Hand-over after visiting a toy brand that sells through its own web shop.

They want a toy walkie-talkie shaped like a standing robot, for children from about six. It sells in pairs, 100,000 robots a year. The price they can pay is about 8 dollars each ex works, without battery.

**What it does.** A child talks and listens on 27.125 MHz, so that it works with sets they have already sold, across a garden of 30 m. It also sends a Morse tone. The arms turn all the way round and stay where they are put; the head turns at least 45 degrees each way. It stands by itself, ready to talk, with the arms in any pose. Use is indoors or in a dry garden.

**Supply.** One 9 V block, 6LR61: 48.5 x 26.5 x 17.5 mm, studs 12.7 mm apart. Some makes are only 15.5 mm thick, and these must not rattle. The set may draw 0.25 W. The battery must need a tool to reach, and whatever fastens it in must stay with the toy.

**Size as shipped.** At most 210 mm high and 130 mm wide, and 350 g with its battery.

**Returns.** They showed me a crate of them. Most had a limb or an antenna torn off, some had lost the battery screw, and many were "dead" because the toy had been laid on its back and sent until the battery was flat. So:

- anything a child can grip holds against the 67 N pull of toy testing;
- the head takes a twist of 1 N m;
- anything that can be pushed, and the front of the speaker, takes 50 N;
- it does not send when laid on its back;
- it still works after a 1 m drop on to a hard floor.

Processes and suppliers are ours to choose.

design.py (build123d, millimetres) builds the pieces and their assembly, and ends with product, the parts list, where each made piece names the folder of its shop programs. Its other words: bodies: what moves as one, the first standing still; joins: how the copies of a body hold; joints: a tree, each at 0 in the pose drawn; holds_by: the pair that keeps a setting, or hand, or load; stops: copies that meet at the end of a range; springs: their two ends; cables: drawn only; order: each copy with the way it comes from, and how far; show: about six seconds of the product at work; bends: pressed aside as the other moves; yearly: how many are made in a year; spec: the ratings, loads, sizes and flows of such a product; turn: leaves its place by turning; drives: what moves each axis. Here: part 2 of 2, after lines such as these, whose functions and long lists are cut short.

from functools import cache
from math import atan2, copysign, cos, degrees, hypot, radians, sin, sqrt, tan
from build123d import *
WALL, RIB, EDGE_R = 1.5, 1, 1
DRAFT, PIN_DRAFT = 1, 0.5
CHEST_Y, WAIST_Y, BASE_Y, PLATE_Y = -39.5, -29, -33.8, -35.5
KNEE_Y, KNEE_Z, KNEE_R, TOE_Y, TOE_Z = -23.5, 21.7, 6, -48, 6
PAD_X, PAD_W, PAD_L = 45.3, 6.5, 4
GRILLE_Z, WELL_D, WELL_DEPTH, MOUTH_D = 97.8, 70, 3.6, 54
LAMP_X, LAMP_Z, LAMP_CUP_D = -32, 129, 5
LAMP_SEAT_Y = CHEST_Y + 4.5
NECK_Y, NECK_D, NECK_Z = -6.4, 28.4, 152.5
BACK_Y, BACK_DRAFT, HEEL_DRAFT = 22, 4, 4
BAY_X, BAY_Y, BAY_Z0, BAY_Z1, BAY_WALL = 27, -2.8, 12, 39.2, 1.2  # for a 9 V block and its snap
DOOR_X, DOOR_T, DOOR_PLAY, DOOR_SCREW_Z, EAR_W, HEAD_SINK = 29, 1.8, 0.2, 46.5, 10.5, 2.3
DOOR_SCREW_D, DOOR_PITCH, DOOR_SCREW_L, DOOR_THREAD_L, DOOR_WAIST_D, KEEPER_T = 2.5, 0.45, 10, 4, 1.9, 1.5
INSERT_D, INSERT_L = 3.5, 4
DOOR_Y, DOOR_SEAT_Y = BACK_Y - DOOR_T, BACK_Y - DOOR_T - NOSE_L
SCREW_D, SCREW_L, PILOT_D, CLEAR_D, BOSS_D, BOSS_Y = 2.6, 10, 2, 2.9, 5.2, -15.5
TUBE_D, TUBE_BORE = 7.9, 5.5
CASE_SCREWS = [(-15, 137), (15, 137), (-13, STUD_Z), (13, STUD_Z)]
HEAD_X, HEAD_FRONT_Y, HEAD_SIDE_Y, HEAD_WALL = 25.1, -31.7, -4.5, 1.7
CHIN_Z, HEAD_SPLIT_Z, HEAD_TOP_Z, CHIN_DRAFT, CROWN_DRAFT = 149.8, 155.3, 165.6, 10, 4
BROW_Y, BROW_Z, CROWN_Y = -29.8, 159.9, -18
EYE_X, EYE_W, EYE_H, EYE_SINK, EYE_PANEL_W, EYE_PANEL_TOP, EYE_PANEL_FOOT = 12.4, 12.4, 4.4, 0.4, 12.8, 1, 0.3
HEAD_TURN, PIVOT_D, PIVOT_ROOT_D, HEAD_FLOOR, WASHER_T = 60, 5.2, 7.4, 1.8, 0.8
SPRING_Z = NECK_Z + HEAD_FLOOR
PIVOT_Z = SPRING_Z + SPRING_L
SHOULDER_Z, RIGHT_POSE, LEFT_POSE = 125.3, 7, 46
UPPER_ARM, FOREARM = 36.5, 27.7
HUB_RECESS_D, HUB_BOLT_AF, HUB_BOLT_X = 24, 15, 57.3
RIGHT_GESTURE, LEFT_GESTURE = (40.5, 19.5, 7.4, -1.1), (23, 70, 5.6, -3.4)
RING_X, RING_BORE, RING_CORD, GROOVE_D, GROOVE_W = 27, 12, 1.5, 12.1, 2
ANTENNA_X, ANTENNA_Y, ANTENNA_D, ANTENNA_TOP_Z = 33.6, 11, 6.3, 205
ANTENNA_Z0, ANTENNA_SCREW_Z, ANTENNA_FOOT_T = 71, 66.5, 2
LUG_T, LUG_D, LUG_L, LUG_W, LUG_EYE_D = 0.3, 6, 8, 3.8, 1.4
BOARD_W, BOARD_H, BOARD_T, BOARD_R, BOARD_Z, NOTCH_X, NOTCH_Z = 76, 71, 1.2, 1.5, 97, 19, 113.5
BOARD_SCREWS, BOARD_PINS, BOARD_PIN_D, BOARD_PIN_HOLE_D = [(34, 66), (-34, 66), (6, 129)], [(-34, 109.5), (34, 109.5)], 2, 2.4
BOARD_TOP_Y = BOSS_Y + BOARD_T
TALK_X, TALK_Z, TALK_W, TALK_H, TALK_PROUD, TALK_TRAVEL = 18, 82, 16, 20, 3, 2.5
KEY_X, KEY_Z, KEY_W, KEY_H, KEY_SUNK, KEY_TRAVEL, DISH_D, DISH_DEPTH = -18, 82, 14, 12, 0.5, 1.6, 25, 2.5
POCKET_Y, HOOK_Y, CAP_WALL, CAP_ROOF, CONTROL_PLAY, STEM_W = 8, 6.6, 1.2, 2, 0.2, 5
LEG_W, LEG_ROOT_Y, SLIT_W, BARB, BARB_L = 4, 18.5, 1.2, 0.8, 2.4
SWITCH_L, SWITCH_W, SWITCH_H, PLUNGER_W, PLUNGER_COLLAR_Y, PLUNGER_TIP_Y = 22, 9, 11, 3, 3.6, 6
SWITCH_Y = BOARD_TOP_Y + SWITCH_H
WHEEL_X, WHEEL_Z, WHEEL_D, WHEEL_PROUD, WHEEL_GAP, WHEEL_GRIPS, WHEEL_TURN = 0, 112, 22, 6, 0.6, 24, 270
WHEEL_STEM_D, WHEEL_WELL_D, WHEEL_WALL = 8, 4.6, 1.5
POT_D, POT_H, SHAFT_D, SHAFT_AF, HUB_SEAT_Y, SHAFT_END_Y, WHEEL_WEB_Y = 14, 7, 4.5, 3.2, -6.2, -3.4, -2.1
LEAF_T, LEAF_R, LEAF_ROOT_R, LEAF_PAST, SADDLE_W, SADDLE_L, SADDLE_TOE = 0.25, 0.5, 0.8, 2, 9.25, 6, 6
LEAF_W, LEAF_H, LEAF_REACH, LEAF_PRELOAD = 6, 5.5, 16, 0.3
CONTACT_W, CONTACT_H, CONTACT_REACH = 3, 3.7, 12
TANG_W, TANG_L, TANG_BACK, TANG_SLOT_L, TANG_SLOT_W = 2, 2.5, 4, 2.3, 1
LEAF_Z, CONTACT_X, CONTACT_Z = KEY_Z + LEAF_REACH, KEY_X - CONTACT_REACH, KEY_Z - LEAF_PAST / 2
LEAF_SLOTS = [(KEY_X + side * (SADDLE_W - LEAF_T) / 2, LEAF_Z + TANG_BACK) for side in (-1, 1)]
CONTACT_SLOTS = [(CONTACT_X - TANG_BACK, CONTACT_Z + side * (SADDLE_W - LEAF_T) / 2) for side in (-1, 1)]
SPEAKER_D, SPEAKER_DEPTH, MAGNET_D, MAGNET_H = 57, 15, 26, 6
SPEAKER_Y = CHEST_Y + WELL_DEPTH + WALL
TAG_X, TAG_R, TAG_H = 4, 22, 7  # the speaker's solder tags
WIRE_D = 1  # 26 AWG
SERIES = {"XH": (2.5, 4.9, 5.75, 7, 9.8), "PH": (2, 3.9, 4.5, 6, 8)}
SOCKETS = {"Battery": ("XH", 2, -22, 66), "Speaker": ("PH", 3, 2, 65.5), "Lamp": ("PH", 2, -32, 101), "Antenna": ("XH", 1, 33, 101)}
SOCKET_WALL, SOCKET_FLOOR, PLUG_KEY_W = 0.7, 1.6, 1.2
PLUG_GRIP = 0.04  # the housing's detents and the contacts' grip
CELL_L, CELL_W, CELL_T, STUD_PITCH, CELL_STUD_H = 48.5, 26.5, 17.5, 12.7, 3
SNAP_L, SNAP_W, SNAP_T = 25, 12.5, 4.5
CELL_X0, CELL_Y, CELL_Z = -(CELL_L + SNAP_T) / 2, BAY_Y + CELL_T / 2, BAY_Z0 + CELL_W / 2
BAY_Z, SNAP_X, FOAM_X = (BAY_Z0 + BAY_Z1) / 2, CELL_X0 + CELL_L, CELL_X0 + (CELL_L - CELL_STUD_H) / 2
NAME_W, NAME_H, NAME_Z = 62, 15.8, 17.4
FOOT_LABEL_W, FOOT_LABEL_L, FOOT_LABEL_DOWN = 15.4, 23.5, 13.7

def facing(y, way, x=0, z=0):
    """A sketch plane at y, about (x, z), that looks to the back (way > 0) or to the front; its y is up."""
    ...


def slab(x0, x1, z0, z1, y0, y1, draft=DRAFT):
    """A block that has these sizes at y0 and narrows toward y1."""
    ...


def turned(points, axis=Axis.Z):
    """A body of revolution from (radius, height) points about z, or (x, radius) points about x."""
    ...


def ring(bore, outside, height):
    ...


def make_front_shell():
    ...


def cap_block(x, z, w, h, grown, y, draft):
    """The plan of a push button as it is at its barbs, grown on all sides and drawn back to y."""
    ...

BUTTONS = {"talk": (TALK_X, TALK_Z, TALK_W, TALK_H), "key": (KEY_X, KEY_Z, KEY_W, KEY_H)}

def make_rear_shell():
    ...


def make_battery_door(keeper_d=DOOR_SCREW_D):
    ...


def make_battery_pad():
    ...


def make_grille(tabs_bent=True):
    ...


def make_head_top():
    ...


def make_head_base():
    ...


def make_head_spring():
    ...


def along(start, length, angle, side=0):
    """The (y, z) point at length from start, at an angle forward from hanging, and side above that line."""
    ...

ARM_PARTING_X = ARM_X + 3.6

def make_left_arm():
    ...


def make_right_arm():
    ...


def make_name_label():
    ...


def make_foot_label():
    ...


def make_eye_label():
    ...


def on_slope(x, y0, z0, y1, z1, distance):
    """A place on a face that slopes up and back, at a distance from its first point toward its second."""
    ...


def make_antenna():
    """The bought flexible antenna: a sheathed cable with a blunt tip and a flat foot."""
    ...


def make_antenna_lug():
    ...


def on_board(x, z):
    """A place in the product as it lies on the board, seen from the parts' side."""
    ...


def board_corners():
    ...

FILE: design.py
def make_board():
    with BuildPart() as board:
        with BuildSketch() as plan:
            Polygon(*board_corners(), align=None)
            fillet(plan.vertices(), BOARD_R)
            with Locations([on_board(*spot) for spot in BOARD_SCREWS]):
                Circle(CLEAR_D / 2, mode=Mode.SUBTRACT)
            with Locations([on_board(*spot) for spot in BOARD_PINS]):
                Circle(BOARD_PIN_HOLE_D / 2, mode=Mode.SUBTRACT)
            for slots, turn in ((LEAF_SLOTS, 90), (CONTACT_SLOTS, 0)):
                with Locations([on_board(*spot) for spot in slots]):
                    SlotOverall(TANG_SLOT_L, TANG_SLOT_W, rotation=turn, mode=Mode.SUBTRACT)
        extrude(amount=BOARD_T)
    return board.part


@cache
def button_skin(name, top):
    with BuildPart() as skin:
        add(cap_block(*BUTTONS[name], 0, top, PIN_DRAFT))
        fillet([e for e in skin.edges() if e.center().Y > HOOK_Y + 0.01], 1)
    return skin.part


def push_button(name, top, travel, tip):
    """A cap with two barbed legs and a stem of cross section; its skirt ends the travel."""
    x, z, w, h = BUTTONS[name]
    roof = top - CAP_ROOF
    with BuildPart() as button:
        add(button_skin(name, top))
        add(cap_block(x, z, w, h, -CAP_WALL, roof, PIN_DRAFT), mode=Mode.SUBTRACT)
        for side in (-1, 1):
            edge = z + side * LEG_W / 2
            add(slab(x - w, x + w, *sorted((edge, edge + side * SLIT_W)), HOOK_Y, LEG_ROOT_Y, PIN_DRAFT), mode=Mode.SUBTRACT)
            add(slab(x - w, x + w, *sorted((edge + side * SLIT_W / 2, edge + side * h)), HOOK_Y, POCKET_Y + travel, 0), mode=Mode.SUBTRACT)
            barb = [(-CAP_WALL, 0), (BARB, 0), (BARB, 0.4), (-0.3, BARB_L), (-CAP_WALL, BARB_L)]
            with BuildSketch(Plane.XY.offset(z)):
                Polygon(*[(x + side * (w / 2 + out), HOOK_Y - down) for out, down in barb], align=None)
            extrude(amount=LEG_W / 2, both=True)
        for wide, high, end in ((STEM_W, CAP_WALL, tip), (CAP_WALL, STEM_W, tip + 1.5)):
            add(slab(x - wide / 2, x + wide / 2, z - high / 2, z + high / 2, end, roof + 0.5, -PIN_DRAFT))
        with BuildSketch(facing(top, -1, x, z)):  # finger grooves
            with GridLocations(1, 3, 1, h // 4):
                SlotOverall(w - 5, 1.2)
        extrude(amount=0.3, mode=Mode.SUBTRACT)
    return button.part


def make_talk_button():
    return push_button("talk", BACK_Y + TALK_PROUD, TALK_TRAVEL, PLUNGER_TIP_Y)


def make_code_key():
    return push_button("key", BACK_Y - KEY_SUNK, KEY_TRAVEL, BOARD_TOP_Y + LEAF_H - LEAF_PRELOAD)


def shaft_section(plane, play=0):
    with BuildSketch(plane) as section:
        Circle(SHAFT_D / 2 + play)
        Rectangle(SHAFT_AF + 2 * play, 2 * SHAFT_D, mode=Mode.INTERSECT)
    return section.sketch


def make_volume_wheel():
    """A ribbed wheel whose stem sits on the two flats of the potentiometer's shaft, screwed against its end; z runs along the product's y.
    A hard push sets its rim down on the back."""
    r, rim, top, hub = WHEEL_D / 2, BACK_Y + WHEEL_GAP, BACK_Y + WHEEL_PROUD, HUB_SEAT_Y + 0.3
    roof, stem, well = top - WHEEL_WALL, WHEEL_STEM_D / 2, WHEEL_WELL_D / 2
    with BuildPart() as wheel:
        add(turned([(1.1, hub), (stem - 0.7, hub), (stem - 0.3, hub + 0.6), (stem, roof), (r - 2, roof), (r - 1.9, rim), (r, rim), (r - 0.1, top - 0.6), (r - 0.7, top),
                    (well + 0.3, top), (well, WHEEL_WEB_Y), (1.1, WHEEL_WEB_Y)]))
        extrude(shaft_section(Plane.XY.offset(hub), 0.08), amount=SHAFT_END_Y - hub, mode=Mode.SUBTRACT)
        with BuildSketch(Plane.XY.offset(hub)):
            Circle(SHAFT_D / 2 + 0.4)
        extrude(amount=0.8, taper=45, mode=Mode.SUBTRACT)
        with Locations((0, 0, rim)), PolarLocations(r + 0.2, WHEEL_GRIPS, 180 / WHEEL_GRIPS):
            Cone(0.8, 0.9, top - rim, align=(Align.CENTER, Align.CENTER, Align.MIN), mode=Mode.SUBTRACT)
    return wheel.part


def saddle_leg(height):
    """A leg of a contact strip as (along the leaf, down from its top): a toe under the leaf, and a tang at the heel."""
    below, tang = LEAF_R + 2 * LEAF_T + 0.2, -TANG_BACK
    return [(0, below), (SADDLE_TOE, height - 1.2), (SADDLE_TOE, height), (tang + TANG_W / 2, height), (tang + TANG_W / 2, height + TANG_L),
            (tang - TANG_W / 2, height + TANG_L), (tang - TANG_W / 2, height), (-SADDLE_L, height)]


def contact_strip(reach, width, height):
    """A bronze leaf along y with its pressed face on z = 0. It springs from a saddle whose two legs stand square on the board."""
    with BuildPart() as strip:
        with BuildSketch(Plane.XZ.offset(-SADDLE_TOE)) as channel:
            RectangleRounded(SADDLE_W, 4 * height, LEAF_R + LEAF_T, align=(Align.CENTER, Align.MIN))
            offset(channel.sketch, amount=-LEAF_T, mode=Mode.SUBTRACT)
        extrude(amount=SADDLE_TOE + SADDLE_L)
        with BuildSketch(Plane.YZ):
            Polygon((-SADDLE_L, -1), (0, -1), *saddle_leg(height), align=None)
        extrude(amount=SADDLE_W, both=True, mode=Mode.INTERSECT)
        Box(width, reach + LEAF_PAST, LEAF_T, align=(Align.CENTER, Align.MIN, Align.MIN))
        at_root = lambda e: hypot(abs(e.center().X) - width / 2, e.center().Y) < 0.01
        fillet(strip.edges().filter_by(Axis.Z).filter_by(at_root), LEAF_ROOT_R)
    return strip.part


def make_key_leaf():
    return contact_strip(LEAF_REACH, LEAF_W, LEAF_H)


def make_key_contact():
    return contact_strip(CONTACT_REACH, CONTACT_W, CONTACT_H)


# Bought parts, to their sizes


def square_bar(width, y0, y1):
    """A square length on the talk switch's axis."""
    return slab(TALK_X - width / 2, TALK_X + width / 2, TALK_Z - width / 2, TALK_Z + width / 2, y0, y1, 0)


def make_talk_switch():
    with BuildPart() as switch:
        add(slab(TALK_X - SWITCH_W / 2, TALK_X + SWITCH_W / 2, TALK_Z - SWITCH_L / 2, TALK_Z + SWITCH_L / 2, BOARD_TOP_Y, SWITCH_Y, 0))
        add(square_bar(PLUNGER_W + 0.2, BOARD_TOP_Y + 1.5, SWITCH_Y), mode=Mode.SUBTRACT)
    return switch.part


def make_talk_plunger():  # its own stroke is 0.5 longer than the button's
    with BuildPart() as plunger:
        add(square_bar(PLUNGER_W, BOARD_TOP_Y + 2 + TALK_TRAVEL, PLUNGER_TIP_Y))
        add(square_bar(PLUNGER_W + 2.6, PLUNGER_COLLAR_Y, PLUNGER_COLLAR_Y + 0.6))
    return plunger.part


def make_talk_spring():
    return ring(4.5, 5.4, PLUNGER_COLLAR_Y - SWITCH_Y)


def connector(name):
    """Length, width, height of the header, and mated height."""
    series, poles = SOCKETS[name][:2]
    pitch, ends, *sizes = SERIES[series]
    return (poles - 1) * pitch + ends, *sizes


def poles_of(name):
    """Where the poles of a socket lie, as (x, z)."""
    series, poles, x, z = SOCKETS[name]
    return [(x - (k - (poles - 1) / 2) * SERIES[series][0], z) for k in range(poles)]


def make_plug(name, grip=PLUG_GRIP):
    """A crimp housing with a key rib on one side and a rim to pull it by."""
    length, width, height, mated = connector(name)
    with BuildPart() as plug:
        with BuildSketch(Plane.XY.offset(SOCKET_FLOOR)):
            Rectangle(length - 2 * SOCKET_WALL + grip, width - 2 * SOCKET_WALL + grip)
            Rectangle(PLUG_KEY_W, width / 2, align=(Align.CENTER, Align.MIN))
        extrude(amount=mated - SOCKET_FLOOR)
        with BuildSketch(Plane.XY.offset(mated)):
            Rectangle(length, width - 1)
        extrude(amount=-0.8)
    return plug.part


def make_socket(name):
    length, width, height, _ = connector(name)
    with BuildPart() as socket:
        Box(length, width, height, align=(Align.CENTER, Align.CENTER, Align.MIN))
        add(make_plug(name, 0), mode=Mode.SUBTRACT)
    return socket.part


def make_volume_control():
    top, bore = BOARD_TOP_Y + POT_H, SHAFT_D / 2 + 0.05
    return turned([(0, BOARD_TOP_Y), (POT_D / 2, BOARD_TOP_Y), (POT_D / 2, top - 0.6), (POT_D / 2 - 0.6, top), (bore, top), (bore, top - 4), (0, top - 4)])


def make_volume_shaft():
    root = BOARD_TOP_Y + POT_H - 4
    with BuildPart() as shaft:
        add(turned([(0, root), (SHAFT_D / 2, root), (SHAFT_D / 2, HUB_SEAT_Y), (0, HUB_SEAT_Y)]))
        extrude(shaft_section(Plane.XY.offset(HUB_SEAT_Y)), amount=SHAFT_END_Y - HUB_SEAT_Y)
        with Locations((0, 0, SHAFT_END_Y)):
            Hole(1, 4.5)  # M2
    return shaft.part


def make_speaker_frame():
    r, neck_z, magnet = SPEAKER_D / 2, SPEAKER_DEPTH - MAGNET_H, MAGNET_D / 2
    with BuildPart() as frame:
        add(turned([(r - 2, 0), (r, 0), (r, 2.6), (r - 2, 2.6), (magnet, neck_z), (magnet, SPEAKER_DEPTH - 1), (magnet - 1, SPEAKER_DEPTH), (0, SPEAKER_DEPTH),
                    (0, neck_z - 0.6), (magnet, neck_z - 0.6), (r - 2, 2)]))
        with BuildSketch():
            with PolarLocations(19.5, 4, 45):
                SlotOverall(14, 7, rotation=90)
        extrude(amount=neck_z, mode=Mode.SUBTRACT)
        with Locations((-TAG_X, -TAG_R, 4.4), (TAG_X, -TAG_R, 4.4)):
            Box(2.5, 2, TAG_H - 4.4, align=(Align.CENTER, Align.CENTER, Align.MIN))
    return frame.part


def make_speaker_cone():
    r = SPEAKER_D / 2 - 2
    return turned([(r, 0.6), (r - 3, 0.6), (6, 6.6), (4, 5.4), (0, 4.8), (0, 5.2), (4, 5.8), (6, 7), (r - 3, 1), (r, 1)])


def make_lamp():
    with BuildPart() as lamp:
        add(turned([(0, 0), (1.9, 0), (1.9, 1), (1.5, 1), (1.5, 3.66), (0, 3.66)]))
        with Locations((0, 0, 3.66)):
            Sphere(1.5)
        with Locations((-1.25, 0, 0), (1.25, 0, 0)):
            Box(0.5, 0.5, 4, align=(Align.CENTER, Align.CENTER, Align.MAX))
    return lamp.part


def make_battery():  # IEC 6LR61
    with BuildPart() as cell:
        with BuildSketch():
            RectangleRounded(CELL_T, CELL_W, 2)
        extrude(amount=CELL_L - CELL_STUD_H)
        for y, d in ((STUD_PITCH / 2, 5.7), (-STUD_PITCH / 2, 8.5)):
            with Locations((0, y, CELL_L - CELL_STUD_H / 2)):
                Cylinder(d / 2, CELL_STUD_H)
    return cell.part


def make_battery_snap():
    with BuildPart() as snap:
        with BuildSketch(Plane.XY.offset(CELL_L)):
            SlotOverall(SNAP_L, SNAP_W, rotation=90)
        extrude(amount=SNAP_T)
        for y, d in ((STUD_PITCH / 2, 5.7), (-STUD_PITCH / 2, 8.5)):
            with BuildSketch(Plane((0, y, CELL_L))):
                Circle(d / 2 + 0.6)
                Circle(d / 2, mode=Mode.SUBTRACT)
            extrude(amount=0.6 - CELL_STUD_H)
    return snap.part


def make_tapping_screw():
    r = SCREW_D / 2
    return turned([(0, -SCREW_L), (0.25, -SCREW_L), (r, 0.8 * SCREW_D - SCREW_L), (r, 0), (2.45, 0), (2.45, 1.25), (1.65, 2.16), (0, 2.16)])


def make_door_screw():
    r, waist, tip = DOOR_SCREW_D / 2, DOOR_WAIST_D / 2, -DOOR_SCREW_L
    return turned([(0, tip), (waist, tip), (r, tip + 0.3), (r, tip + DOOR_THREAD_L), (waist, tip + DOOR_THREAD_L), (waist, 0), (2.5, 0), (2.5, 0.9), (1.45, 2.1), (0, 2.1)])


def make_door_insert():
    return turned([(DOOR_SCREW_D / 2, 0), (INSERT_D / 2, 0), (INSERT_D / 2, -INSERT_L), (DOOR_SCREW_D / 2, -INSERT_L)])


def make_wheel_screw():
    return turned([(0, -4), (0.75, -4), (1, -3.76), (1, 0), (2, 0), (2, 0.72), (1.2, 1.6), (0, 1.6)])


def make_shoulder_ring():
    with BuildPart() as o_ring:
        Torus((RING_BORE + RING_CORD) / 2, RING_CORD / 2)
    return o_ring.part


def make_head_washer():  # DIN 9021 for M2.5
    return ring(2.7, 8, WASHER_T)


if __name__ == "__main__":
    shoulder = lambda pose: Location((0, 0, SHOULDER_Z), (-pose, 0, 0))
    rearward = lambda x, y, z: Location(facing(y, 1, x, z))
    forward = lambda x, y, z: Location(facing(y, -1, x, z))
    leftward = lambda x, y, z: Location(Plane((x, y, z), x_dir=(0, 1, 0), z_dir=(1, 0, 0)))
    at_socket = lambda name: rearward(SOCKETS[name][2], BOARD_TOP_Y, SOCKETS[name][3])
    mast, lug_y = Pos(ANTENNA_X, ANTENNA_Y, 0), ANTENNA_Y - ANTENNA_FOOT_T / 2 - LUG_T
    screw, shoulder_ring, foot_label, eye_label = make_tapping_screw(), make_shoulder_ring(), make_foot_label(), make_eye_label()
    assembly = Compound(children=[
        Location() * make_front_shell(),  # Front shell-1
        Location() * make_rear_shell(),  # Rear shell-1
        *[rearward(x, BOSS_Y + WALL, z) * screw for x, z in CASE_SCREWS],  # Case screw
        forward(0, CHEST_Y + WELL_DEPTH, GRILLE_Z) * make_grille(),  # Grille-1
        rearward(0, SPEAKER_Y, GRILLE_Z) * make_speaker_frame(),  # Speaker frame-1
        rearward(0, SPEAKER_Y, GRILLE_Z) * make_speaker_cone(),  # Speaker cone-1
        forward(LAMP_X, LAMP_SEAT_Y + 1, LAMP_Z) * make_lamp(),  # Lamp-1
        Location() * make_head_base(),  # Head base-1
        Location() * make_head_top(),  # Head top-1
        Pos(0, NECK_Y, SPRING_Z) * make_head_spring(),  # Head spring-1
        Pos(0, NECK_Y, PIVOT_Z) * make_head_washer(),  # Head washer-1
        Pos(0, NECK_Y, PIVOT_Z + WASHER_T) * screw,  # Head screw-1
        shoulder(RIGHT_POSE) * make_right_arm(),  # Right arm-1
        shoulder(LEFT_POSE) * make_left_arm(),  # Left arm-1
        *[leftward(side * RING_X, 0, SHOULDER_Z) * shoulder_ring for side in (-1, 1)],  # Shoulder ring
        mast * make_antenna(),  # Antenna-1
        rearward(ANTENNA_X, lug_y, ANTENNA_SCREW_Z) * make_antenna_lug(),  # Antenna lug-1
        forward(ANTENNA_X, lug_y, ANTENNA_SCREW_Z) * screw,  # Antenna screw-1
        rearward(0, BOSS_Y, BOARD_Z) * make_board(),  # Board-1
        *[rearward(x, BOARD_TOP_Y, z) * screw for x, z in BOARD_SCREWS],  # Board screw
        Location() * make_talk_switch(),  # Talk switch-1
        Location() * make_talk_plunger(),  # Talk plunger-1
        rearward(TALK_X, SWITCH_Y, TALK_Z) * make_talk_spring(),  # Talk spring-1
        Location() * make_talk_button(),  # Talk button-1
        rearward(WHEEL_X, 0, WHEEL_Z) * make_volume_control(),  # Volume control-1
        rearward(WHEEL_X, 0, WHEEL_Z) * make_volume_shaft(),  # Volume shaft-1
        rearward(WHEEL_X, 0, WHEEL_Z) * make_volume_wheel(),  # Volume wheel-1
        rearward(WHEEL_X, WHEEL_WEB_Y, WHEEL_Z) * make_wheel_screw(),  # Wheel screw-1
        Location() * make_code_key(),  # Code key-1
        forward(KEY_X, BOARD_TOP_Y + LEAF_H, LEAF_Z) * Rot(0, 0, 180) * make_key_leaf(),  # Key leaf-1
        forward(CONTACT_X, BOARD_TOP_Y + CONTACT_H, CONTACT_Z) * Rot(0, 0, -90) * make_key_contact(),  # Key contact-1
        at_socket("Battery") * make_socket("Battery"),  # Battery socket-1
        at_socket("Battery") * make_plug("Battery"),  # Battery plug-1
        at_socket("Speaker") * make_socket("Speaker"),  # Speaker socket-1
        at_socket("Speaker") * make_plug("Speaker"),  # Speaker plug-1
        at_socket("Lamp") * make_socket("Lamp"),  # Lamp socket-1
        at_socket("Lamp") * make_plug("Lamp"),  # Lamp plug-1
        at_socket("Antenna") * make_socket("Antenna"),  # Antenna socket-1
        at_socket("Antenna") * make_plug("Antenna"),  # Antenna plug-1
        leftward(CELL_X0, CELL_Y, CELL_Z) * make_battery(),  # Battery-1
        leftward(CELL_X0, CELL_Y, CELL_Z) * make_battery_snap(),  # Battery snap-1
        Location() * make_battery_door(),  # Battery door-1
        forward(FOAM_X, DOOR_Y, BAY_Z) * make_battery_pad(),  # Battery pad-1
        rearward(0, BACK_Y - HEAD_SINK, DOOR_SCREW_Z) * make_door_screw(),  # Door screw-1
        rearward(0, DOOR_SEAT_Y, DOOR_SCREW_Z) * make_door_insert(),  # Door insert-1
        forward(0, PLATE_Y, NAME_Z) * make_name_label(),  # Name label-1
        *[on_slope(side * PAD_X, KNEE_Y, KNEE_Z, TOE_Y, TOE_Z, FOOT_LABEL_DOWN) * foot_label for side in (-1, 1)],  # Foot label
        *[on_slope(side * EYE_X, HEAD_FRONT_Y, HEAD_SPLIT_Z, BROW_Y, BROW_Z, EYE_H / 2 + 0.3) * Pos(0, 0, -EYE_SINK) * eye_label for side in (-1, 1)],  # Eye label
    ])

RED, YELLOW = "#cf1f1a plastic", "#f4dc14 plastic"
ANTENNA = "flexible antenna, 6.3 x 134 mm, steel cable in a PVC sheath, crimped into a flat brass foot"
TALK_SWITCH = "upright push switch, 4-pole changeover, momentary with 4 N return spring, 3 mm stroke, 30 V 0.1 A"
VOLUME = "potentiometer 10k log with switch, 14 mm, 12 V 0.5 A, with end stops"
SPEAKER = "speaker 57 mm, 8 ohm 0.5 W"
CLAW_PULL = RIGHT_POSE + RIGHT_GESTURE[0] * FOREARM / (UPPER_ARM + FOREARM)  # the line from shoulder to wrist
BEHIND, BEFORE, ABOVE, BELOW, LEFT, RIGHT = [0, 1, 0], [0, -1, 0], [0, 0, 1], [0, 0, -1], [1, 0, 0], [-1, 0, 0]


def made(name, material, finish, **more):
    return {name: {"folder": name.lower().replace(" ", "_"), "material": material, "finish": finish, **more}}


def wire(colour, *way):
    return {"d": WIRE_D, "finish": f"{colour} plastic", "through": [["case", list(point), list(heading)] for point, heading in way]}


def plug_top(name, pole):
    """Where a lead leaves its plug."""
    x, z = poles_of(name)[pole]
    return (x, BOARD_TOP_Y + connector(name)[3], z), BEHIND


def battery_lead(colour, pole):
    """A bight lets the back be lifted, a turn round a screw tube takes a pull on the snap, and a second bight lets the battery out of its bay."""
    (x, _, z), (tube_x, tube_z), r, y = plug_top("Battery", pole)[0], CASE_SCREWS[2], (TUBE_D + WIRE_D) / 2 + 0.3, -5 - 3.5 * pole
    snap_x, snap_z = SNAP_X + SNAP_T / 2, CELL_Z + 3 + 2 * pole
    return wire(colour, plug_top("Battery", pole), ((x, 11, z), BEHIND), ((x, 15.5, z - 4.5), BELOW), ((x, 11, z - 9), BEFORE), ((x, y + 5, z - 9), BEFORE),
                ((tube_x - r, y, tube_z), BELOW), ((tube_x, y - 0.3, tube_z - r), LEFT), ((tube_x + r, y - 0.7, tube_z), ABOVE), ((tube_x, y - 1.1, tube_z + r), RIGHT),
                ((tube_x - r, y - 1.5, tube_z), BELOW), ((-20, y - 12, 28), BELOW), ((0, y - 15, 14), LEFT), ((snap_x, -9, snap_z), BEHIND),
                ((snap_x, CELL_Y - SNAP_W / 2, snap_z), BEHIND))


def speaker_lead(pole, tag_x):
    """Round the board's lower edge, with a bight in the waist."""
    x, _, z = plug_top("Speaker", pole)[0]
    return wire("white", plug_top("Speaker", pole), ((x, -1.5, z - 4.5), BELOW), ((x, -9.5, 50), BELOW), ((x, -15.5, 44), BEFORE), ((x, -21.5, 50), ABOVE),
                ((tag_x, -22.5, GRILLE_Z - TAG_R - 5), ABOVE), ((tag_x, SPEAKER_Y + TAG_H, GRILLE_Z - TAG_R), BEFORE))


def lamp_lead(colour, pole, leg_x):
    """Through the board's notch, under the right arm's peg."""
    x, _, z = plug_top("Lamp", pole)[0]
    return wire(colour, plug_top("Lamp", pole), ((x, -1.5, z + 4.5), ABOVE), ((x, -14, NOTCH_Z + 3), BEFORE), ((leg_x, -22, LAMP_Z - 6), ABOVE),
                ((leg_x, LAMP_SEAT_Y + 5, LAMP_Z), BEFORE))


def antenna_lead():
    """About 100 long: a bight in the waist lets it stay plugged in while the back is lifted off and the coil is tuned."""
    (x, _, z), lug_x = plug_top("Antenna", 0)[0], ANTENNA_X - LUG_L
    return wire("yellow", plug_top("Antenna", 0), ((x, 1.5, z - 6), BELOW), ((x, 1.5, 74), BELOW), ((22, -3, 62), (-0.4, -0.5, -0.77)), ((21, -8, 48), BELOW), ((22, -3, 43), BEHIND),
                ((23.5, 2, 48), ABOVE), ((lug_x - 1, 3, ANTENNA_SCREW_Z - 6), ABOVE), ((lug_x, ANTENNA_Y - ANTENNA_FOOT_T / 2 - LUG_T, ANTENNA_SCREW_Z), BEHIND))


product = {
    "name": "Toy walkie-talkie",
    "yearly": 100000,
    "pieces": {
        **made("Front shell", "ABS", RED), **made("Rear shell", "ABS", RED), **made("Battery door", "ABS", RED),
        **made("Head base", "ABS", YELLOW), **made("Head top", "ABS", YELLOW),
        **made("Right arm", "PP", YELLOW), **made("Left arm", "PP", YELLOW),
        **made("Talk button", "ABS", YELLOW), **made("Volume wheel", "ABS", YELLOW), **made("Code key", "ABS", YELLOW),
        **made("Grille", "steel DC01", "white paint", set=True),
        **made("Key leaf", "phosphor bronze", "phosphor bronze", flexible=True), **made("Key contact", "phosphor bronze", "phosphor bronze", flexible=True),
        **made("Head spring", "spring steel", "steel"), **made("Antenna lug", "brass C260", "tin"),
        **made("Battery pad", "foam", "dark grey foam"),
        **made("Board", "FR4", "brown"),
        **made("Name label", "PET", "#c9ccd2 plastic"), **made("Eye label", "PET", "#c9ccd2 plastic"), **made("Foot label", "PET", "#e6d414 plastic"),
        "Antenna": {"bought": ANTENNA, "finish": "black plastic", "material": "PVC", "grams": 8},
        "Speaker frame": {"bought": SPEAKER, "finish": "zinc steel", "material": "steel DC01", "grams": 27},
        "Speaker cone": {"bought": SPEAKER, "finish": "black paint", "material": "card", "grams": 1},
        "Lamp": {"bought": "LED 3", "finish": "#8c0c0c plastic"},
        "Talk switch": {"bought": TALK_SWITCH, "finish": "zinc steel", "material": "steel DC01", "grams": 3},
        "Talk plunger": {"bought": TALK_SWITCH, "finish": "white plastic", "material": "acetal (POM)", "grams": 0.4},
        "Talk spring": {"bought": TALK_SWITCH, "finish": "steel", "material": "spring steel", "grams": 0.1},
        "Volume control": {"bought": VOLUME, "finish": "zinc steel", "material": "steel DC01", "grams": 2.5},
        "Volume shaft": {"bought": VOLUME, "finish": "brass", "material": "brass C360", "grams": 0.6,
                         "threads": [{"male": False, "d": 2, "pitch": 0.4, "from": [0, 0, SHAFT_END_Y], "to": [0, 0, SHAFT_END_Y - 4]}]},
        "Battery": {"bought": "battery 9 V alkaline 6LR61", "finish": "dark blue paint", "material": "steel DC01", "grams": 45},
        "Battery snap": {"bought": "snap clip for a 9 V battery, with leads", "finish": "black plastic", "material": "PVC", "grams": 1.5},
        **{name: {"bought": f"TAPPING {SCREW_D}x{SCREW_L}"} for name in ("Case screw", "Head screw", "Antenna screw", "Board screw")},

        "Door screw": {"bought": f"captive pan head screw M{DOOR_SCREW_D}x{DOOR_SCREW_L}, waisted shank, cross recess", "finish": "zinc steel", "material": "cold-heading steel C10C", "grams": 0.5,
                       "threads": [{"male": True, "d": DOOR_SCREW_D, "pitch": DOOR_PITCH, "from": [0, 0, DOOR_THREAD_L - DOOR_SCREW_L], "to": [0, 0, -DOOR_SCREW_L]}]},
        "Door insert": {"bought": f"INSERT M{DOOR_SCREW_D}x{INSERT_L}"},
        **{f"{name} {half}": {"bought": f"JST {series} {poles}-pole {kind}, keyed, 2 A", "finish": "white plastic", "material": "PA6", "grams": 0.2}
           for name, (series, poles, *_) in SOCKETS.items() for half, kind in (("socket", "upright pin header"), ("plug", "plug with crimp contacts"))},
        "Shoulder ring": {"bought": f"ORING {RING_BORE}x{RING_CORD}"},
        "Wheel screw": {"bought": "ISO7045 M2x4"},
        "Head washer": {"bought": "large washer DIN 9021, 2.7 x 8 x 0.8", "finish": "zinc steel", "material": "steel DC01", "grams": 0.3},
    },
    "bodies": {
        "case": ["Front shell-1"],
        "head": ["Head base-1", "Head top-1", "Eye label-1", "Eye label-2"],
        "right arm": ["Right arm-1", "Shoulder ring-1"], "left arm": ["Left arm-1", "Shoulder ring-2"],
        "talk button": ["Talk button-1", "Talk plunger-1"],
        "volume wheel": ["Volume wheel-1", "Volume shaft-1", "Wheel screw-1"],
        "code key": ["Code key-1"],
    },
    "joins": [
        ["Grille-1", "Front shell-1", "stake"],  # its four tabs are bent over behind the well
        ["Speaker frame-1", "Front shell-1", "glue"], ["Lamp-1", "Front shell-1", "glue"], ["Head top-1", "Head base-1", "glue"],
        *[[name, "Board-1", "solder"] for name in ("Talk switch-1", "Volume control-1", "Key leaf-1", "Key contact-1")],
        *[[f"{name} socket-1", "Board-1", "solder"] for name in SOCKETS], *[[f"{name} plug-1", f"{name} socket-1", "press"] for name in SOCKETS],
        ["Door insert-1", "Rear shell-1", "press"],  # it is pressed in hot
        *[[name, "Rear shell-1", "snap"] for name in ("Talk button-1", "Code key-1")],
        ["Battery snap-1", "Battery-1", "clamp"],  # two sprung press studs
        ["Battery pad-1", "Battery door-1", "glue"],
        *[[name, "Front shell-1", "glue"] for name in ("Name label-1", "Foot label-1", "Foot label-2")],
        *[[name, "Head top-1", "glue"] for name in ("Eye label-1", "Eye label-2")],
    ],
    "joints": [
        *[{"name": f"{side} shoulder", "type": "hinge", "on": "case", "moves": f"{side} arm", "at": [x, 0, SHOULDER_Z], "axis": [-1, 0, 0],
           "holds_by": [f"Shoulder ring-{k}", "Front shell-1"]}
          for side, x, k in (("right", -RING_X, 1), ("left", RING_X, 2))],
        {"name": "neck", "type": "hinge", "on": "case", "moves": "head", "at": [0, NECK_Y, NECK_Z], "axis": ABOVE, "range": [-HEAD_TURN, HEAD_TURN],
         "holds_by": ["Head spring-1", "Head base-1"]},
        {"name": "talk", "type": "slide", "on": "case", "moves": "talk button", "at": [TALK_X, BACK_Y, TALK_Z], "axis": BEFORE, "range": [0, TALK_TRAVEL]},
        {"name": "volume", "type": "hinge", "on": "case", "moves": "volume wheel", "at": [WHEEL_X, HUB_SEAT_Y, WHEEL_Z], "axis": BEFORE, "range": [0, WHEEL_TURN],
         "holds_by": ["Volume control-1", "Volume shaft-1"]},  # clockwise from off, seen from the back
        {"name": "code", "type": "slide", "on": "case", "moves": "code key", "at": [KEY_X, BACK_Y, KEY_Z], "axis": BEFORE, "range": [0, KEY_TRAVEL]},
    ],
    "drives": [],  # every axis is moved by hand
    "stops": [
        *[{"joint": "neck", "at": end, "between": ["Head base-1", "Front shell-1"]} for end in (-HEAD_TURN, HEAD_TURN)],
        *[{"joint": joint, "at": end, "between": [name, "Rear shell-1"]}
          for joint, name, travel in (("talk", "Talk button-1", TALK_TRAVEL), ("code", "Code key-1", KEY_TRAVEL)) for end in (0, travel)],
    ],
    "springs": [
        {"copy": "Head spring-1", "from": ["case", [0, NECK_Y, PIVOT_Z]], "to": ["head", [0, NECK_Y, SPRING_Z]]},
        {"copy": "Talk spring-1", "from": ["case", [TALK_X, SWITCH_Y, TALK_Z]], "to": ["talk button", [TALK_X, PLUNGER_COLLAR_Y, TALK_Z]]},
    ],
    "bends": [["Key leaf-1", "Code key-1"]],  # the leaf in turn bends the contact, which is open at rest
    # One rail: 9 V from the battery, 17 mA listening, 18 mA sending speech and up to 24 mA sending the tone, through a 100 mA resettable fuse, a diode and the volume control's switch.
    # Battery: red and black leads from the snap to J1. Speaker, which is also the microphone: two white leads from J3, on the talk switch and ground.
    # Lamp: two leads from its socket, on a 1k5 resistor and ground. Antenna: one lead from J2, on the loading coil, to the lug. There are no motors.
    "cables": [
        battery_lead("red", 0), battery_lead("black", 1), speaker_lead(0, TAG_X), speaker_lead(2, -TAG_X),
        lamp_lead("black", 0, LAMP_X + 1.25), lamp_lead("orange", 1, LAMP_X - 1.25), antenna_lead(),
    ],
    "order": [
        {"put": ["Front shell-1"]},
        {"put": ["Grille-1"], "from": BEFORE, "travel": 20},
        {"put": ["Speaker frame-1", "Speaker cone-1"], "from": BEHIND, "travel": 50},
        {"put": ["Lamp-1"], "from": BEHIND, "travel": 50},
        *[{"put": [name], "from": ABOVE, "travel": 25} for name in ("Head base-1", "Head spring-1", "Head washer-1", "Head screw-1", "Head top-1")],
        {"group": "radio", "steps": [
            {"put": ["Board-1"]},
            {"put": ["Talk switch-1", "Talk plunger-1", "Talk spring-1"], "from": BEHIND, "travel": 15},
            {"put": ["Volume control-1", "Volume shaft-1"], "from": BEHIND, "travel": 15},
            *[{"put": [name], "from": BEHIND, "travel": 15} for name in ("Key contact-1", "Key leaf-1")],
            {"put": [f"{name} socket-1" for name in SOCKETS], "from": BEHIND, "travel": 15}]},
        {"put": ["@radio"], "from": BEHIND, "travel": 40},
        {"put": [f"Board screw-{k + 1}" for k in range(len(BOARD_SCREWS))], "from": BEHIND, "travel": 35},
        {"put": ["Speaker plug-1", "Lamp plug-1"], "from": BEHIND, "travel": 25},
        {"group": "right arm", "steps": [{"put": ["Right arm-1"]}, {"put": ["Shoulder ring-1"], "from": LEFT, "travel": 12}]},
        {"group": "left arm", "steps": [{"put": ["Left arm-1"]}, {"put": ["Shoulder ring-2"], "from": RIGHT, "travel": 12}]},
        *[{"put": [name], "from": BEHIND, "travel": 90} for name in ("@right arm", "@left arm")],
        {"group": "back", "steps": [
            {"put": ["Rear shell-1"]},
            {"put": ["Door insert-1"], "from": BEHIND, "travel": 15},
            {"put": ["Antenna-1"], "from": ABOVE, "travel": 90},
            *[{"put": [name], "from": BEFORE, "travel": 45} for name in ("Antenna lug-1", "Antenna screw-1")]]},
        # The back lies beside the front; the snap hangs out of its bay, and its plug has been fed through the bay's floor
        {"put": ["Battery plug-1", "Antenna plug-1"], "from": BEHIND, "travel": 25},
        {"put": ["@back"], "from": BEHIND, "travel": 50},
        {"put": [f"Case screw-{k + 1}" for k in range(len(CASE_SCREWS))], "from": BEHIND, "travel": 50},
        *[{"put": [name], "from": BEHIND, "travel": 40} for name in ("Talk button-1", "Code key-1", "Volume wheel-1", "Wheel screw-1")],
        {"group": "supply", "steps": [{"put": ["Battery-1"]}, {"put": ["Battery snap-1"], "from": LEFT, "travel": 8}]},
        {"put": ["@supply"], "from": BEHIND, "travel": 30},
        {"group": "door", "steps": [{"put": ["Battery door-1"]}, {"put": ["Battery pad-1"], "from": BEFORE, "travel": 12}]},
        {"put": ["@door"], "turn": {"at": [0, BACK_Y - 0.5, BAY_Z0 - 0.4], "axis": [-1, 0, 0], "angle": 40}, "from": [0, 0.77, 0.64], "travel": 20},
        {"put": ["Door screw-1"], "from": BEHIND, "travel": 15},
        {"put": ["Name label-1", "Foot label-1", "Foot label-2", "Eye label-1", "Eye label-2"], "from": BEFORE, "travel": 30},
    ],
    "show": [
        {"move": {"volume": 180}, "seconds": 1.2},
        {"light": True, "seconds": 0.3},
        {"move": {"right shoulder": 120, "left shoulder": -45, "neck": -45}, "seconds": 1.2},
        {"move": {"talk": TALK_TRAVEL, "code": KEY_TRAVEL, "neck": 45}, "seconds": 0.8},
        {"move": {"code": 0, "right shoulder": 20, "left shoulder": 130}, "seconds": 1.2},
        {"move": {"talk": 0, "right shoulder": 0, "left shoulder": 0, "neck": 0}, "seconds": 1.3},
    ],
    "spec": {"grams": 270, "volts": 9, "watts": 0.25, "loads": [
        {"on": "Head top-1", "newtons": 67, "way": ABOVE}, {"on": "Antenna-1", "newtons": 67, "way": ABOVE},
        {"on": "Left arm-1", "newtons": 67, "way": LEFT, "at": [HUB_BOLT_X, 0, SHOULDER_Z]},
        {"on": "Right arm-1", "newtons": 67, "way": [0, *along((0, 0), 1, CLAW_PULL)], "at": [-ARM_PARTING_X, *along((0, SHOULDER_Z), UPPER_ARM + FOREARM - 3, CLAW_PULL)]},
        {"joint": "neck", "newton_metres": 1}, {"joint": "talk", "newtons": 50}, {"joint": "code", "newtons": 50},
        {"on": "Grille-1", "newtons": 50, "way": BEHIND}]},
}
